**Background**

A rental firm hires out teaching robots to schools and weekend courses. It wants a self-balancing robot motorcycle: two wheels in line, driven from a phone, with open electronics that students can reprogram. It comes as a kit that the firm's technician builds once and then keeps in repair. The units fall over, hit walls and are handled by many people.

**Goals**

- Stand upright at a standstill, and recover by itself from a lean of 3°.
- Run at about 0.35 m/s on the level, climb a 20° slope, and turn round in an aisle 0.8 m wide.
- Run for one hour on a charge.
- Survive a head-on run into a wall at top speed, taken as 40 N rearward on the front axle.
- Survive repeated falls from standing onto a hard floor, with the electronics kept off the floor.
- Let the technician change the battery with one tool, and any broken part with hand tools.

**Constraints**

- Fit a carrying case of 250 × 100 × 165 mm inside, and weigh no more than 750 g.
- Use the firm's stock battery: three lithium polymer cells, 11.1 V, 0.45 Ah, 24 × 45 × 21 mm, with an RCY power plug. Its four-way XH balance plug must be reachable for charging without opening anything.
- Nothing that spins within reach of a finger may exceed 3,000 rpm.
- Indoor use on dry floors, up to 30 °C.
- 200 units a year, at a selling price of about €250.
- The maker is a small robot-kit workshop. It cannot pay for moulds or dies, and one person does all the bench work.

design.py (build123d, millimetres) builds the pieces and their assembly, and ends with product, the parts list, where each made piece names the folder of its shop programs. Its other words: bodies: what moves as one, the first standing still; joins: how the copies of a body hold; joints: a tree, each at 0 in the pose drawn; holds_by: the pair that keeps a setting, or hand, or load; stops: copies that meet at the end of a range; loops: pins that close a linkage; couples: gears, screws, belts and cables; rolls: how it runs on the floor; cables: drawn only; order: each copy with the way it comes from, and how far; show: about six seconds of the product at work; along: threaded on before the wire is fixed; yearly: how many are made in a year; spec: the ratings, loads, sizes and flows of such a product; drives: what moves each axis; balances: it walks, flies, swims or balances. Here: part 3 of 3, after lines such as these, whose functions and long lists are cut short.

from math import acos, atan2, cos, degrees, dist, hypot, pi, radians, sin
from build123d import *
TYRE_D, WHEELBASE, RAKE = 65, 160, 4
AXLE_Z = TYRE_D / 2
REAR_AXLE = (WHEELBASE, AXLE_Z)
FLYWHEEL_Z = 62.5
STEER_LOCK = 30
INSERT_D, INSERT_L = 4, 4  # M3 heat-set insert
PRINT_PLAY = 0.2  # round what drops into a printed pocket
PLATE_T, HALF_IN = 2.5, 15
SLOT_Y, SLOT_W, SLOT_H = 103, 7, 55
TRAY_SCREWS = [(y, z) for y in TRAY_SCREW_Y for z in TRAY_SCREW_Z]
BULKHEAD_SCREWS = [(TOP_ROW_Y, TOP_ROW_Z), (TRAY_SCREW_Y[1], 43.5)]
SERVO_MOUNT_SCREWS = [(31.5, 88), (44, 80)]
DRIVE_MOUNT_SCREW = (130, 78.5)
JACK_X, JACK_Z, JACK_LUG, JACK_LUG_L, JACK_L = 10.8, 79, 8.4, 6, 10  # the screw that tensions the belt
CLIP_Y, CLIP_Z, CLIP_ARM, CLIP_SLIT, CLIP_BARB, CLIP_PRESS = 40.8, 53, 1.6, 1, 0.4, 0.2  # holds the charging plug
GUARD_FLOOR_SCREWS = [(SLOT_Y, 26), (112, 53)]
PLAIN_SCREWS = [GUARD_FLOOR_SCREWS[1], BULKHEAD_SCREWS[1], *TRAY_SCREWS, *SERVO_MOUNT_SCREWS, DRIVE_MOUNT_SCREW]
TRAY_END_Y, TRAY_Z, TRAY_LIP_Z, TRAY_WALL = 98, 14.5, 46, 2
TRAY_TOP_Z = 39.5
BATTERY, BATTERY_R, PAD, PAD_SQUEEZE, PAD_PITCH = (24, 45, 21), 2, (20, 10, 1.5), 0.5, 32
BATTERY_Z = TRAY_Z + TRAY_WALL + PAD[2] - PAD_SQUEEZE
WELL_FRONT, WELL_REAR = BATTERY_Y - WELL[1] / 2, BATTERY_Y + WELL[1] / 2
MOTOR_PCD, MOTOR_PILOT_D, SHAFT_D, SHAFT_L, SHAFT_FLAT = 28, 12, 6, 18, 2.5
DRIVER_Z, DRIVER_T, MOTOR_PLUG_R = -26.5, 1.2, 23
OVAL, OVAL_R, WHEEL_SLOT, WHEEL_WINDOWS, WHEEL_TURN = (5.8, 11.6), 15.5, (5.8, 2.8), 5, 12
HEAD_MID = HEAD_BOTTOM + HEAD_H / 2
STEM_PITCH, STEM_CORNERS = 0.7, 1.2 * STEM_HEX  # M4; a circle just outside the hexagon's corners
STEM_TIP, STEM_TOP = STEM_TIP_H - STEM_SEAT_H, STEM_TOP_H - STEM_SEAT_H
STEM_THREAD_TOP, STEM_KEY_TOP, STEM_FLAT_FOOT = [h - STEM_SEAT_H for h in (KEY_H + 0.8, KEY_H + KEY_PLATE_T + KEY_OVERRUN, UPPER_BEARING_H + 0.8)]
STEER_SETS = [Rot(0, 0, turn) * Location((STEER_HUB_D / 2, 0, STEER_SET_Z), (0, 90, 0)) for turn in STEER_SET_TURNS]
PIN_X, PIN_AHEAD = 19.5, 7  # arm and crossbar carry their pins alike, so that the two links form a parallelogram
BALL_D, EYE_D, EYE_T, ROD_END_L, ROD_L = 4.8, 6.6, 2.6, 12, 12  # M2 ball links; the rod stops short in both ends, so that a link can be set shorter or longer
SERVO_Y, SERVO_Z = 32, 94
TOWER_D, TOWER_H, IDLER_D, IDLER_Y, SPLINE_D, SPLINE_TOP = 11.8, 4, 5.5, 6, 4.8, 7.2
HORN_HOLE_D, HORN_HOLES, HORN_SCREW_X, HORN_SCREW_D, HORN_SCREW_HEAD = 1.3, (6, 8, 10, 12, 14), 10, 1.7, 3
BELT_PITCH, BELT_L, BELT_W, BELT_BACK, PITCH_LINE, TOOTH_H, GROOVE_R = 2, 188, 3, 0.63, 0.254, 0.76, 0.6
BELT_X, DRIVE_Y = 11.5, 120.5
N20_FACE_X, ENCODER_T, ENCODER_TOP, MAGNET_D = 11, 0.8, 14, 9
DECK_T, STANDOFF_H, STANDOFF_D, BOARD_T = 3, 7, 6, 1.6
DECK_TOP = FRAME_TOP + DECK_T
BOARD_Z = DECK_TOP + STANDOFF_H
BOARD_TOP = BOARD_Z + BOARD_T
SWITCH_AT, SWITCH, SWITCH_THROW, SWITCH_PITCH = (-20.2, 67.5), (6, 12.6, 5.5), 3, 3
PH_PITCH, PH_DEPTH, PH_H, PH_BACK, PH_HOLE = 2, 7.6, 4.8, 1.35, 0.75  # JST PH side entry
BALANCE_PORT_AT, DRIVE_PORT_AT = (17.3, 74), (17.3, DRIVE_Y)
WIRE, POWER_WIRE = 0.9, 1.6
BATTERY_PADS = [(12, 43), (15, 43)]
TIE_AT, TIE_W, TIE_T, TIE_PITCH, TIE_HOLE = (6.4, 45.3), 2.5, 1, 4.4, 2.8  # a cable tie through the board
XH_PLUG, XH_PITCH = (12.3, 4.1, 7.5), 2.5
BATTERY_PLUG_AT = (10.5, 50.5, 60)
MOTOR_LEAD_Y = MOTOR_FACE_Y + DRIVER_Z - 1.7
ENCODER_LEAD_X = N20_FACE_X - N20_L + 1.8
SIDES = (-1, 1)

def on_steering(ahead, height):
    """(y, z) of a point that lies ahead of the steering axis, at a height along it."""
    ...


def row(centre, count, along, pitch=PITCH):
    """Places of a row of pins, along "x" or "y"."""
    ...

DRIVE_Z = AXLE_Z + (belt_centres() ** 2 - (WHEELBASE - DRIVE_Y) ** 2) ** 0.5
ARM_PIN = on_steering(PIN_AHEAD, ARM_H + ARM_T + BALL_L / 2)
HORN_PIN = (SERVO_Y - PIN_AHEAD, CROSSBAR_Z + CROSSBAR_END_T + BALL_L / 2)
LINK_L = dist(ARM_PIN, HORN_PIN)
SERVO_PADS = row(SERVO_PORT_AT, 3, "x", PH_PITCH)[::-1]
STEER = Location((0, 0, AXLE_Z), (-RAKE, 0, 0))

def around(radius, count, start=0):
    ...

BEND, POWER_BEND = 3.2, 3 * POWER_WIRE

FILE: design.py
UP, DOWN, LEFT, RIGHT, AHEAD, BACK = (0, 0, 1), (0, 0, -1), (1, 0, 0), (-1, 0, 0), (0, -1, 0), (0, 1, 0)
LEAD_Z, PORT_Z, PORT_X = BOARD_Z - 2.3, BOARD_TOP + PH_H / 2, BALANCE_PORT_AT[0] + 7.8
RED, BLACK, WHITE, YELLOW, GREEN, BLUE, BROWN, ORANGE = "#c8281e", "#151515", "#d8d8d0", "#d8b820", "#2c8a3c", "#2446a8", "#4a2416", "#e07820"


def wire(colour, *points, d=WIRE):
    return {"d": d, "finish": f"{colour} plastic", "through": [["frame", list(at), list(way)] for at, way in points]}


def into_port(y):
    """Out from under the board's left edge, and back into a plug on top."""
    r = (PORT_Z - LEAD_Z) / 2
    return [((PORT_X + 0.5, y, LEAD_Z), LEFT), ((PORT_X + 0.5 + r, y, LEAD_Z + r), UP), ((PORT_X + 0.5, y, PORT_Z), RIGHT), ((PORT_X - 0.3, y, PORT_Z), RIGHT)]


def balance_motor_wire(k, colour):
    x, y = 5.25 - 1.5 * k, row(BALANCE_PORT_AT, 8, "y", PH_PITCH)[k][1]
    return wire(colour, ((x, MOTOR_LEAD_Y, FLYWHEEL_Z + MOTOR_PLUG_R - 0.3), UP), ((x, MOTOR_LEAD_Y, LEAD_Z - BEND), UP), ((x, MOTOR_LEAD_Y + BEND, LEAD_Z), BACK),
                ((x, y - 4, LEAD_Z), BACK), ((x + 4, y, LEAD_Z), LEFT), *into_port(y))


def gearmotor_wire(k, colour):
    start, y = row((0, DRIVE_Y), 6, "y", 1.5)[k][1], row(DRIVE_PORT_AT, 6, "y", PH_PITCH)[k][1]
    return wire(colour, ((ENCODER_LEAD_X, start, DRIVE_Z + ENCODER_TOP - 0.3), UP), ((ENCODER_LEAD_X, start, LEAD_Z - BEND), UP), ((ENCODER_LEAD_X + BEND, start, LEAD_Z), LEFT), *into_port(y))


def servo_wire(k, colour):
    """Up through the deck, back along it under the board, and round the board's rear edge into the plug."""
    step, (port_x, port_y) = k - 1, SERVO_PADS[k]
    rise_x, low_x, low_z, plug_end = step - 12.7, -1.2 * step - 15, DECK_TOP + 0.8, port_y + 7.8
    return wire(colour, ((step, 26.5, 74), AHEAD), ((step - 1, 21.5, 70), DOWN), ((step - 4, 26, 66), BACK), ((rise_x, 45, 67), BACK), ((rise_x, 50, 72), UP),
                ((rise_x, 50, BOARD_Z - 6), UP), ((rise_x, 54, BOARD_Z - 2), BACK), ((rise_x, 78, BOARD_Z - 2), BACK), ((low_x, 110, low_z), BACK), ((low_x, 128, low_z), BACK),
                ((low_x + 1, 141, BOARD_Z - 2), (0.3, 1, 0.4)), ((-6, 149 - 1.2 * step, BOARD_TOP), (1, 0, 0.3)), ((port_x, plug_end + 1, PORT_Z), AHEAD), ((port_x, plug_end - 0.3, PORT_Z), AHEAD))


def battery_wires(k, colour):
    """A loop behind the servo gives 20 mm more than it takes to draw the plugs out past the left plate and part them. Under the board
    the leads are tied up beside their pads, 1.7 above the crossbar."""
    (x, y, z), (pad_x, pad_y), r = BATTERY_PLUG_AT, BATTERY_PADS[k], POWER_BEND
    x, loop_y, low, under = x + 2.5 * k - 1.25, y + 1.8 * k - 0.3, z + 9 + r, BOARD_Z - POWER_WIRE / 2
    tie_x, rise_x = row(TIE_AT, 2, "x", POWER_WIRE + 0.1)[k][0], 8.6 + 1.8 * k
    pack = wire(colour, ((-5, 47.5 + 2 * k, BATTERY_Z + BATTERY[2] - 0.3), UP), ((1, 45 + 2 * k, 44 - k), LEFT), ((x, y, z - 6.7), UP), d=POWER_WIRE)
    board = wire(colour, ((x, y, z + 8.7), UP), ((x - r, loop_y, low), RIGHT), ((-5, loop_y, low), RIGHT), ((-5 - r, loop_y, low + r), UP), ((-5, loop_y, low + 2 * r), LEFT),
                 ((rise_x - r, loop_y, low + 2 * r), LEFT), ((rise_x, loop_y, low + 3 * r), UP), ((rise_x, 52, under - r - 1), UP), ((tie_x, 47, under), AHEAD), ((tie_x, 43.5, under), AHEAD),
                 ((tie_x + 0.5, 39.5, under), AHEAD), (((tie_x + pad_x) / 2 - 0.5, 36.6, under + 2.9), (0.4, 0, 1)), ((pad_x - 1, 39.9, under + 5.8), (0.3, 1, 0)), ((pad_x, pad_y, BOARD_TOP), DOWN), d=POWER_WIRE)
    return [pack, board]


def charging_wire(k, colour):
    """Laid behind the tray's lip, and long enough to bring the plug 25 mm out to the charger."""
    z, down_x, low = row((0, CLIP_Z), 4, "y", XH_PITCH)[k][1], HALF_IN - BEND - k, TRAY_TOP_Z + 0.7 + k
    return wire(colour, ((HALF_IN + 0.3, CLIP_Y, z), RIGHT), ((down_x, CLIP_Y + 1, z - BEND), DOWN), ((down_x - BEND, CLIP_Y + 1, low), RIGHT), ((-9, CLIP_Y + 1, low), RIGHT),
                ((-9 - BEND, CLIP_Y + 1 + BEND, low + 1), BACK), ((-9 + 0.3 * k, 47 + 1.1 * k, BATTERY_Z + BATTERY[2] - 0.2), DOWN))


def copies(name, *numbers):
    return [f"{name}-{n}" for n in numbers]


def each(name, count):
    return copies(name, *range(1, count + 1))


def put(pieces, way=None, travel=40):
    """One step of the assembly."""
    return {"put": [pieces] if isinstance(pieces, str) else pieces, **({"from": list(way), "travel": travel} if way else {})}


def printed(folder, finish="#1b1d1e plastic", material="PLA"):
    return {"folder": folder, "material": material, "finish": finish}


def unit(name, parts):
    """The parts of one bought unit: {piece: (finish, grams)}."""
    return {piece: {"bought": name, "finish": finish, "grams": grams} for piece, (finish, grams) in parts.items()}


def tapped(d, pitch, start, end):
    return {"male": False, "d": d, "pitch": pitch, "from": list(start), "to": list(end)}


STEM_UP = (0, sin(radians(RAKE)), cos(radians(RAKE)))
STEM_DOWN = tuple(-v for v in STEM_UP)
DARK, BLUE_BOARD, GREEN_BOARD = "#18191a plastic", "#1f5c9e plastic", "#2f7d5a plastic"

PIECES = {
    "Right side plate": printed("right_side_plate"), "Left side plate": printed("left_side_plate"), "Ledge": printed("ledge"),
    "Right flywheel guard": printed("right_flywheel_guard"), "Left flywheel guard": printed("left_flywheel_guard"), "Guard floor": printed("guard_floor"),
    "Belly tray": printed("belly_tray"), "Battery door": printed("battery_door"), "Bulkhead": printed("bulkhead", material="PETG"), "Deck": printed("deck"), "Servo mount": printed("servo_mount"),
    "Drive mount": printed("drive_mount"), "Motor clamp": printed("motor_clamp"), "Head block": printed("head_block"), "Fork": printed("fork"),
    "Steering arm": printed("steering_arm"), "Servo crossbar": printed("servo_crossbar", "white plastic"),
    "Wheel pulley": printed("wheel_pulley"), "Pulley keeper": printed("pulley_keeper"),
    "Motor pulley": {"folder": "motor_pulley", "material": "aluminium 6061-T6", "finish": "aluminium"},
    "Flywheel": {"folder": "flywheel", "material": "stainless steel 304", "finish": "stainless steel"},
    "Flywheel hub": {"folder": "flywheel_hub", "material": "aluminium 6061-T6", "finish": "aluminium"},
    "Steering hub": {"folder": "steering_hub", "material": "free-cutting steel 11SMnPb30", "finish": "nickel"},
    "Stem": {"folder": "stem", "material": "alloy steel 42CrMo4", "finish": "zinc steel",
             "threads": [{"male": True, "d": 4, "pitch": STEM_PITCH, "from": [0, 0, STEM_TIP], "to": [0, 0, STEM_THREAD_TOP]}]},
    "Stem collar": {"folder": "stem_collar", "material": "free-cutting steel 11SMnPb30", "finish": "zinc steel"},
    "Key plate": {"folder": "key_plate", "material": "stainless steel 304", "finish": "stainless steel"},
    "Bearing spacer": {"folder": "bearing_spacer", "material": "aluminium 6061-T6", "finish": "aluminium"},
    "Axle sleeve": {"folder": "axle_sleeve", "material": "aluminium 6061-T6", "finish": "aluminium"},
    "Carrier board": {"folder": "carrier_board", "material": "FR4", "finish": GREEN_BOARD},

    **{name: {"bought": size, "finish": "stainless steel"} for name, size in {
        "Frame screw": "TAPPING 2.9x9.5", "Ledge screw": "TAPPING 2.9x13", "Guard screw": "TAPPING 2.9x13", "Clamp screw": "TAPPING 2.2x16", "Pulley screw": "TAPPING 2.2x16", "Horn screw": "TAPPING 2.2x8",
        "Head screw": "ISO7045 M3x10", "Flywheel screw, thread lock": "ISO7380 M3x10", "Motor screw, nylon patch": "ISO7045 M3x6", "Board screw": "ISO7380 M3x14",
        "Hub screw": "ISO7045 M2x8", "Crossbar screw": "ISO7045 M2x10", "Arm screw": "ISO7045 M2x12", "Servo screw": "ISO7045 M2x12",
        "Head nut": "ISO4032 M3", "Stem nut, thread lock": "ISO4035 M4", "Board nut": "ISO4032 M3", "Axle nut, thread lock": "ISO4032 M6",
        "Hub nut, thread lock": "ISO4032 M2", "Arm nut, thread lock": "ISO4032 M2", "Servo nut": "ISO4032 M2", "Crossbar nut, thread lock": "ISO4032 M2",
        "Axle": "ISO4017 M6x45", "Axle washer": "ISO7089 M6", "Door screw": "ISO10642 M3x8", "Jack screw, nylon patch": f"ISO7045 M3x{JACK_L}", "Link rod": f"ROD M2x{ROD_L}",
        "Flywheel set screw, thread lock": "ISO4026 M3x6", "Pulley set screw, thread lock": "ISO4026 M3x6", "Steering set screw, thread lock": "ISO4026 M3x3"}.items()},
    **{name: {"bought": f"INSERT M3x{INSERT_L}", "finish": "brass"} for name in ("Door insert", "Jack insert")},
    "Horn arm screw": {"bought": "countersunk thread-forming screw 1.7 x 6", "finish": "stainless steel", "grams": 0.1,
                       "threads": [{"male": True, "d": HORN_SCREW_D, "pitch": -0.64, "from": [0, 0, -1], "to": [0, 0, -6]}]},
    **unit("BEARING 608", {"Wheel bearing inner ring": ("stainless steel", 3.5), "Wheel bearing outer ring": ("stainless steel", 8.5)}),
    **unit("flanged ball bearing F684ZZ 4 x 9 x 4", {"Head bearing inner ring": ("steel", 0.3), "Head bearing outer ring": ("steel", 0.8)}),
    **unit("inline skate wheel 65 x 24, polyurethane 82A on a nylon core", {"Tyre": ("#0d0e0f plastic", 38), "Wheel core": ("#46423f plastic", 10)}),
    **unit("brushless motor 42 mm, 24 V 10 W, with driver and 100-line encoder (Nidec 24H type)", {
        "Balance motor can": ("zinc steel", 30), "Balance motor cover": (DARK, 8), "Balance motor cover screw": ("steel", 0.04), "Balance motor stator": ("copper", 30),
        "Balance motor rotor": ("steel", 35), "Balance motor bearing": ("steel", 0.7), "Balance motor driver": (GREEN_BOARD, 5)}),
    **unit("N20 gear motor 12 V, 100:1, 330 rpm, 0.13 N m stall, with magnetic encoder", {"Gearmotor": ("steel", 9), "Gearmotor shaft": ("steel", 0.9), "Gearmotor encoder": (GREEN_BOARD, 1.5)}),
    **unit("micro servo SG90, 5 V, 0.18 N m stall, with potentiometer", {"Servo case": ("#1c34a8 plastic", 8.5), "Servo output": ("white plastic", 0.3)}),
    **unit("two-arm horn of the SG90, 20 teeth", {"Servo horn": ("white plastic", 0.3)}),
    **unit("M2 ball link", {"Rod end": ("#242628 plastic", 0.2), "Link ball": ("brass", 0.3)}),
    "Belt": {"bought": f"toothed belt GT2, 2 mm pitch, {BELT_L} x {BELT_W}", "material": "rubber", "finish": "black rubber", "grams": 0.8},
    "Battery": {"bought": "lithium polymer battery 3S 11.1 V 0.45 Ah", "finish": "#1c48b8 plastic", "grams": 42},
    "Battery pad": {"bought": "self-adhesive foam pad 20 x 10 x 1.5", "material": "foam", "finish": "black rubber", "grams": 0.05},
    **unit("JST XH charging plug, 4 ways", {"Charging plug": ("white plastic", 0.4)}),
    **unit("JST RCY connector pair 3 A", {"Battery plug": ("#8c1820 plastic", 0.4), "Battery socket": ("#8c1820 plastic", 0.4)}),
    "Board spacer": {"bought": "nylon spacer M3 x 7, round, tapped through", "material": "PA6", "finish": DARK, "grams": 0.2, "threads": [tapped(3, 0.5, (0, 0, 0), (0, 0, STANDOFF_H))]},
    "Cable tie": {"bought": "cable tie 2.5 x 100", "material": "PA6", "finish": DARK, "grams": 0.1},
    **unit("pin socket 1 x 20, 2.54 mm", {"Controller socket": (DARK, 1.6)}),
    **unit("pin socket 1 x 8, 2.54 mm", {"Sensor socket": (DARK, 0.6)}),
    **unit("pin socket 1 x 4, 2.54 mm", {"Radio socket": (DARK, 0.3)}),
    **unit("pin socket 1 x 2, 2.54 mm", {"Supply socket": (DARK, 0.15)}),
    **unit("pin header 1 x 4, 2.54 mm", {"Display header": (DARK, 0.1), "Display header pin": ("nickel", 0.04)}),
    **unit("slide switch SPDT 0.5 A, side acting", {"Power switch": ("nickel", 0.8), "Power switch slider": (DARK, 0.2)}),
    **unit("JST PH socket S3B-PH-K", {"Servo socket": ("white plastic", 0.25)}),
    **unit("JST PH plug PHR-3", {"Servo plug": ("white plastic", 0.15)}),
    **unit("JST PH socket S8B-PH-K", {"Balance motor socket": ("white plastic", 0.5)}),
    **unit("JST PH plug PHR-8", {"Balance motor plug": ("white plastic", 0.4)}),
    **unit("JST PH socket S6B-PH-K", {"Gearmotor socket": ("white plastic", 0.4)}),
    **unit("JST PH plug PHR-6", {"Gearmotor plug": ("white plastic", 0.3)}),
    **unit("controller module STM32F103C8T6 (Blue Pill)", {
        "Controller": (BLUE_BOARD, 4), "Controller pin strip": ("#e2c81e plastic", 1.3), "Controller chip": (DARK, 0.2), "Controller crystal": ("nickel", 0.5),
        "Controller reset button": ("white plastic", 0.1), "Controller jumpers": ("#e2c81e plastic", 0.5), "Controller USB socket": ("nickel", 0.2),
        "Controller debug header": (DARK, 0.1), "Controller debug pin": ("nickel", 0.04)}),
    **unit("step-down module 5 V 3 A", {"Servo supply": (GREEN_BOARD, 1.8), "Servo supply pin strip": (DARK, 0.13), "Servo supply choke": ("#85887f plastic", 1.5), "Servo supply chip": (DARK, 0.1)}),
    **unit("step-down module MP1584, 5 V", {"Logic supply": (GREEN_BOARD, 1.4), "Logic supply pin strip": (DARK, 0.13), "Logic supply choke": ("#66685f plastic", 0.7), "Logic supply chip": (DARK, 0.1)}),
    **unit("six-axis inertial sensor module MPU-6050 (GY-521)", {
        "Motion sensor": (BLUE_BOARD, 1.2), "Motion sensor pin strip": (DARK, 0.5), "Motion sensor chip": (DARK, 0.05), "Motion sensor capacitor": ("#e0962c plastic", 0.03)}),
    **unit("Bluetooth serial module JDY-31", {
        "Radio": (BLUE_BOARD, 2.2), "Radio header": (DARK, 0.3), "Radio antenna": ("brass", 0.02), "Radio chip": (DARK, 0.05), "Radio crystal": ("nickel", 0.02)}),
}
PIECES["Tyre"]["material"] = "TPU"
PIECES["Wheel core"]["material"] = "PA6"
PIECES["Balance motor can"]["threads"] = [tapped(3, 0.5, at.position, at.position + Vector(0, 0, -4)) for at in around(MOTOR_PCD / 2, 3, 90)]
PIECES["Rod end"]["threads"] = [tapped(2, 0.4, (ROD_END_L, 0, 0), (ROD_END_L - 6, 0, 0))]

BALANCE_MOTOR = ["Balance motor can-1", "Balance motor cover-1", *each("Balance motor cover screw", 3), "Balance motor stator-1", "Balance motor rotor-1", *each("Balance motor bearing", 2), "Balance motor driver-1"]
SOLDERED = [*each("Controller socket", 2), *each("Supply socket", 8), "Sensor socket-1", "Radio socket-1", "Balance motor socket-1", "Gearmotor socket-1", "Servo socket-1"]
MODULES = [
    ["Controller-1", *each("Controller pin strip", 2), "Controller chip-1", "Controller crystal-1", "Controller reset button-1", "Controller jumpers-1", "Controller USB socket-1",
     "Controller debug header-1", *each("Controller debug pin", 4)],
    ["Servo supply-1", *each("Servo supply pin strip", 4), "Servo supply choke-1", "Servo supply chip-1"],
    ["Logic supply-1", *each("Logic supply pin strip", 4), "Logic supply choke-1", "Logic supply chip-1"],
    ["Motion sensor-1", "Motion sensor pin strip-1", "Motion sensor chip-1", "Motion sensor capacitor-1"],
    ["Radio-1", "Radio header-1", "Radio antenna-1", "Radio chip-1", "Radio crystal-1"]]
PLUGGED = [*zip(each("Controller pin strip", 2), each("Controller socket", 2)), *zip(each("Servo supply pin strip", 4) + each("Logic supply pin strip", 4), each("Supply socket", 8)),
           ("Motion sensor pin strip-1", "Sensor socket-1"), ("Radio header-1", "Radio socket-1"), ("Balance motor plug-1", "Balance motor socket-1"), ("Gearmotor plug-1", "Gearmotor socket-1"),
           ("Servo plug-1", "Servo socket-1")]
PER_SIDE = len(PLAIN_SCREWS)


def bearing(kind, n):
    return [f"{kind} bearing inner ring-{n}", f"{kind} bearing outer ring-{n}"]


def wheel_steps(n):
    return [put([f"Wheel core-{n}", f"Tyre-{n}"]), put(bearing("Wheel", 2 * n - 1), RIGHT), put(f"Axle sleeve-{2 * n - 1}", RIGHT), put(f"Bearing spacer-{n}", LEFT),
            put(bearing("Wheel", 2 * n), LEFT), put(f"Axle sleeve-{2 * n}", LEFT)]

def link_steps(n):
    return [put([f"Rod end-{2 * n - 1}", f"Link ball-{2 * n - 1}"]), put(f"Link rod-{n}", LINK_AHEAD), put([f"Rod end-{2 * n}", f"Link ball-{2 * n}"], LINK_AHEAD)]


def screws(way, places):
    """Drives the frame screws at these places on one side."""
    return put(copies("Frame screw", *[PLAIN_SCREWS.index(at) + 1 + PER_SIDE * (way == LEFT) for at in places]), way)


LINK_AHEAD = (0, (ARM_PIN[0] - HORN_PIN[0]) / LINK_L, (ARM_PIN[1] - HORN_PIN[1]) / LINK_L)
ORDER = [
    {"group": "front wheel", "steps": wheel_steps(1)},
    {"group": "rear wheel", "steps": [*wheel_steps(2), put("Wheel pulley-1", LEFT), put("Pulley keeper-1", RIGHT), put(each("Pulley screw", WHEEL_WINDOWS), RIGHT)]},
    {"group": "balance unit", "steps": [put("Bulkhead-1"), put(BALANCE_MOTOR, AHEAD), put(each("Motor screw, nylon patch", 3), BACK), put("Flywheel hub-1", BACK), put("Flywheel set screw, thread lock-1", RIGHT),
                                        put("Flywheel-1", BACK), put(each("Flywheel screw, thread lock", 4), BACK)]},
    {"group": "drive unit", "steps": [put("Drive mount-1"), put(["Gearmotor-1", "Gearmotor shaft-1", "Gearmotor encoder-1"], DOWN), put("Motor clamp-1", DOWN), put(each("Clamp screw", 2), DOWN)]},
    {"group": "servo unit", "steps": [put("Servo mount-1"), put(["Servo case-1", "Servo output-1"], DOWN), put(each("Servo screw", 2), UP), put(each("Servo nut", 2), DOWN)]},
    {"group": "tray", "steps": [put("Belly tray-1"), put("Door insert-1", DOWN)]},
    {"group": "door", "steps": [put("Battery door-1"), put(each("Battery pad", 2), UP)]},
    {"group": "left plate", "steps": [put("Left side plate-1"), put("Jack insert-1", AHEAD, 6)]},
    {"group": "head", "steps": [put("Head block-1"), put(bearing("Head", 1), STEM_DOWN), put("Stem-1", STEM_UP), put(bearing("Head", 2), STEM_UP)]},
    {"group": "arm", "steps": [put("Steering arm-1"), put("Steering hub-1", STEM_UP), put(each("Hub screw", 4), STEM_UP), put(each("Hub nut, thread lock", 4), STEM_DOWN)]},
    *[{"group": f"link {n}", "steps": link_steps(n)} for n in (1, 2)],
    {"group": "crossbar", "steps": [put("Servo crossbar-1"), put("Servo horn-1", DOWN), put(each("Horn arm screw", 2), UP), put("@link 1", UP), put("@link 2", UP),
                                    put(each("Crossbar screw", 2), UP), put(each("Crossbar nut, thread lock", 2), DOWN)]},
    {"group": "board", "steps": [put("Carrier board-1"), put(SOLDERED, UP), put(["Display header-1", *each("Display header pin", 4)], UP), put(["Power switch-1", "Power switch slider-1"], UP),
                                 put("Cable tie-1") | {"in_place": "tied"}]},
    {"group": "deck", "steps": [put("Deck-1"), put(each("Board screw", 4), DOWN), put(each("Board spacer", 4), UP)]},

    put("Right side plate-1"),
    put("@tray", LEFT), screws(RIGHT, TRAY_SCREWS),
    put("@balance unit", LEFT, 70), screws(RIGHT, BULKHEAD_SCREWS[1:]),
    put("Guard floor-1", LEFT), screws(RIGHT, GUARD_FLOOR_SCREWS[1:]),
    put("@servo unit", LEFT), screws(RIGHT, SERVO_MOUNT_SCREWS),
    put("@drive unit", LEFT),
    put("@head", LEFT), put(copies("Head nut", 1, 2)) | {"path": [[2, 0, 0], [0, -30, 2]]}, put(copies("Head screw", 1, 2), RIGHT),
    put("@rear wheel", LEFT), put("Belt-1", LEFT), put("Motor pulley-1", LEFT), put("Pulley set screw, thread lock-1", BACK),
    put("@left plate", LEFT), screws(LEFT, [*TRAY_SCREWS, BULKHEAD_SCREWS[1], GUARD_FLOOR_SCREWS[1], *SERVO_MOUNT_SCREWS]),
    put(copies("Head nut", 3, 4)) | {"path": [[-2, 0, 0], [0, -30, 2]]}, put(copies("Head screw", 3, 4), LEFT),
    put("Axle washer-4", LEFT), put("Axle-2", LEFT, 60), put("Axle washer-3", RIGHT), put("Axle nut, thread lock-2", RIGHT),
    put("Jack screw, nylon patch-1", BACK), *[screws(way, [DRIVE_MOUNT_SCREW]) for way in (LEFT, RIGHT)],  # the belt is tensioned, then the mount is clamped
    put("@deck", UP),  # the three motors' leads are drawn up through its slots and laid on it
    put("Right flywheel guard-1", RIGHT), put(copies("Guard screw", 1, 2), RIGHT), put("Left flywheel guard-1", LEFT), put(copies("Guard screw", 3, 4), LEFT),
    put("Ledge-1", RIGHT), put(copies("Ledge screw", 1, 2), RIGHT), put("Ledge-2", LEFT), put(copies("Ledge screw", 3, 4), LEFT),
    put("Stem collar-1", STEM_DOWN), put("Fork-1", STEM_DOWN), put("Key plate-1", STEM_DOWN, 50), put("Stem nut, thread lock-1", STEM_DOWN, 50),
    put("@arm", STEM_UP), *[put(f"Steering set screw, thread lock-{n}", (STEER * at).z_axis.direction, 12) for n, at in enumerate(STEER_SETS, 1)],
    put("@front wheel", STEM_DOWN, 60), put("Axle washer-2", LEFT), put("Axle washer-5", LEFT), put("Axle-1", LEFT, 60), put("Axle washer-1", RIGHT), put("Axle nut, thread lock-1", RIGHT),
    put("@board", UP), put(each("Board nut", 4), UP),  # the battery socket on its leads goes down through the deck first
    put(["Balance motor plug-1", "Gearmotor plug-1"], LEFT), put("Servo plug-1", BACK),
    put("@crossbar", UP), put("Horn screw-1", UP),  # with the servo centred
    put("Steering arm-2", STEM_UP), put(each("Arm screw", 2), STEM_UP), *[put(f"Arm nut, thread lock-{n}") | {"path": [[2.6 * v for v in STEM_DOWN], [side * 20, 0, 0]]} for n, side in enumerate(SIDES, 1)],
    *[put(module, UP) for module in MODULES],
    put("Battery-1", DOWN),  # last in and first out; its two plugs go ahead of it through the well
    put("@door") | {"turn": {"at": [0, WELL_FRONT, TRAY_Z + PRINT_PLAY], "axis": [1, 0, 0], "angle": -6}, "path": [[0, 3, -3], [0, 0, -20]]}, put("Door screw-1", DOWN),
    put(["Battery plug-1", "Battery socket-1"]) | {"path": [[0, 0, -5], [0, -18, 0], [30, 0, 0]]},  # mated outside, then pushed into the bay
    put("Charging plug-1") | {"path": [[0, -8, 0], [20, 0, 0]]},
]

product = {
    "name": "Self-balancing reaction-wheel motorcycle robot",
    "yearly": 200,
    "pieces": PIECES,
    "bodies": {
        "frame": ["Right side plate-1"],
        "flywheel": ["Balance motor rotor-1", "Flywheel hub-1", "Flywheel set screw, thread lock-1", "Flywheel-1", *each("Flywheel screw, thread lock", 4)],
        "rear wheel": ["Tyre-2", "Wheel core-2", *copies("Wheel bearing outer ring", 3, 4), "Wheel pulley-1", "Pulley keeper-1", *each("Pulley screw", WHEEL_WINDOWS)],
        "motor pulley": ["Gearmotor shaft-1", "Motor pulley-1", "Pulley set screw, thread lock-1"],
        "fork": ["Fork-1", "Stem-1", "Stem collar-1", "Key plate-1", "Stem nut, thread lock-1", *each("Head bearing inner ring", 2), "Steering hub-1", *each("Steering set screw, thread lock", 2), *each("Steering arm", 2),
                 *each("Hub screw", 4), *each("Hub nut, thread lock", 4), *each("Arm screw", 2), *each("Arm nut, thread lock", 2), *copies("Link ball", 2, 4),
                 "Axle-1", "Axle nut, thread lock-1", *copies("Axle washer", 1, 2, 5), *each("Axle sleeve", 2), "Bearing spacer-1", *each("Wheel bearing inner ring", 2)],
        "front wheel": ["Tyre-1", "Wheel core-1", *each("Wheel bearing outer ring", 2)],
        "crossbar": ["Servo output-1", "Servo horn-1", "Servo crossbar-1", "Horn screw-1", *each("Horn arm screw", 2), *each("Crossbar screw", 2), *each("Crossbar nut, thread lock", 2), *copies("Link ball", 1, 3)],
        "right link": [*copies("Rod end", 1, 2), "Link rod-1"],
        "left link": [*copies("Rod end", 3, 4), "Link rod-2"],
        "slider": ["Power switch slider-1"],
    },
    "joins": [
        *[[f"Wheel bearing outer ring-{n}", f"Wheel core-{(n + 1) // 2}", "press"] for n in range(1, 5)],
        *[[ring, "Head block-1", "press"] for ring in each("Head bearing outer ring", 2)],
        ["Servo horn-1", "Servo output-1", "press"],  # a spline, kept on by the horn screw
        *[[pad, "Battery door-1", "glue"] for pad in each("Battery pad", 2)],
        ["Door insert-1", "Belly tray-1", "press"], ["Jack insert-1", "Left side plate-1", "press"],  # pressed in hot
        ["Charging plug-1", "Left side plate-1", "snap"],
        ["Cable tie-1", "Carrier board-1", "tie"],
        *[[part, "Carrier board-1", "solder"] for part in (*SOLDERED, *each("Display header pin", 4), "Power switch-1")],
        *[[plug, socket, "press"] for plug, socket in PLUGGED],  # sprung contacts hold them, and they pull out by hand
        *[[pin, "Display header-1", "press"] for pin in each("Display header pin", 4)],
    ],
    "joints": [
        {"name": "flywheel", "type": "hinge", "on": "frame", "moves": "flywheel", "at": [0, SLOT_Y, FLYWHEEL_Z], "axis": [0, 1, 0]},
        {"name": "rear wheel", "type": "hinge", "on": "frame", "moves": "rear wheel", "at": [0, *REAR_AXLE], "axis": [1, 0, 0]},
        {"name": "motor pulley", "type": "hinge", "on": "frame", "moves": "motor pulley", "at": [BELT_X, DRIVE_Y, DRIVE_Z], "axis": [1, 0, 0]},
        {"name": "steering servo", "type": "hinge", "on": "frame", "moves": "crossbar", "at": [0, SERVO_Y, SERVO_Z + TOWER_H], "axis": [0, 0, 1], "range": [-STEER_LOCK, STEER_LOCK]},
        {"name": "steering", "type": "hinge", "on": "frame", "moves": "fork", "at": [0, *on_steering(0, HEAD_MID)], "axis": STEM_UP},
        {"name": "front wheel", "type": "hinge", "on": "fork", "moves": "front wheel", "at": [0, 0, AXLE_Z], "axis": [1, 0, 0]},
        *[{"name": name, "type": "ball", "on": "crossbar", "moves": name, "at": [side * PIN_X, *HORN_PIN], "axis": [0, 0, 1]} for name, side in zip(("right link", "left link"), SIDES)],
        {"name": "power switch", "type": "slide", "on": "frame", "moves": "slider", "at": [*SWITCH_AT, BOARD_TOP + SWITCH[2] / 2], "axis": [0, -1, 0], "range": [0, SWITCH_THROW],
         "holds_by": ["Power switch slider-1", "Power switch-1"]},
    ],
    "stops": [{"joint": "power switch", "at": at, "between": ["Power switch slider-1", "Power switch-1"]} for at in (0, SWITCH_THROW)],
    "loops": [{"type": "ball", "between": [name, "fork"], "at": [side * PIN_X, *ARM_PIN], "axis": STEM_UP} for name, side in zip(("right link", "left link"), SIDES)],
    "couples": [{"follows": "motor pulley", "drive": "rear wheel", "between": ["Motor pulley-1", "Wheel pulley-1"], "belt": "Belt-1"}],
    "rolls": {"along": [0, -1, 0], "wheels": [["front wheel", "Tyre-1"], ["rear wheel", "Tyre-2"]], "driven_by": "rear wheel"},
    "drives": [
        {"joint": "flywheel", "by": ["Balance motor stator-1", "Balance motor rotor-1"], "rated": 0.025, "peak": 0.04, "speed": 18000},  # 0.035 N m/A at 1.2 A
        {"joint": "rear wheel", "by": ["Gearmotor-1", "Gearmotor shaft-1"], "rated": 0.09, "peak": 0.32, "speed": 610},
        {"joint": "steering servo", "by": ["Servo case-1", "Servo output-1"], "rated": 0.06, "peak": 0.18, "speed": 600},
    ],
    "balances": True,
    # The pack is a bare model pack, charged through its balance plug. The carrier guards it: a 3 A fuse, and a transistor that opens under 9.7 V and closes from 10.4 V.
    # Rails: 11.1 V behind that transistor (2.4 A with all three motors stalled) for both motors and the two step-down modules;
    # 5 V 3 A for the servo alone; 5 V 2 A for the radio; 3.3 V from an AMS1117 behind it for controller, inertial sensor and both encoders.
    # Balance motor: its own driver, 1.2 A peak; eight wires (supply, ground, speed, direction, brake, 3.3 V, encoder A and B) to the 8-way PH socket.
    # Gearmotor: DRV8871 bridge on the carrier, 0.75 A at stall; six wires (motor, 3.3 V, encoder A and B, ground, motor) to the 6-way PH socket.
    # Servo: 0.7 A at stall; three wires (signal, 5 V, ground) to the 3-way PH socket. The inertial sensor is on I2C, the radio on a UART, both in sockets.
    # There is no stop button: the slide switch, which carries only 0.1 mA, opens the transistor and so cuts every rail.
    "cables": [
        *[balance_motor_wire(k, colour) for k, colour in enumerate((RED, BLACK, WHITE, GREEN, BLUE, ORANGE, YELLOW, BROWN))],
        *[gearmotor_wire(k, colour) for k, colour in enumerate((WHITE, BLUE, GREEN, YELLOW, BLACK, RED))],
        *[servo_wire(k, colour) for k, colour in enumerate((ORANGE, RED, BROWN))],
        *[lead for k, colour in enumerate((RED, BLACK)) for lead in battery_wires(k, colour)],
        *[charging_wire(k, colour) for k, colour in enumerate((RED, BLACK, BLACK, BLACK))],
    ],
    "order": ORDER,
    "show": [
        {"move": {"flywheel": 540}, "seconds": 0.8},
        {"move": {"flywheel": -360}, "seconds": 0.8},
        {"move": {"rear wheel": 300, "flywheel": 360}, "seconds": 1.4},
        {"move": {"rear wheel": 450, "steering servo": 25, "flywheel": 1080}, "seconds": 1},
        {"move": {"rear wheel": 600, "steering servo": -25, "flywheel": 0}, "seconds": 1.2},
        {"move": {"rear wheel": 720, "steering servo": 0, "flywheel": 360}, "seconds": 1},
    ],
    "spec": {"size": [96, 225, None], "grams": 670, "volts": 11.1, "watts": 4, "run_hours": 1, "rpm": 3000,
             "loads": [{"on": "Axle-1", "newtons": 40, "way": list(BACK), "at": [0, 0, AXLE_Z]}]},  # meeting a wall at top speed, 0.35 m/s
}
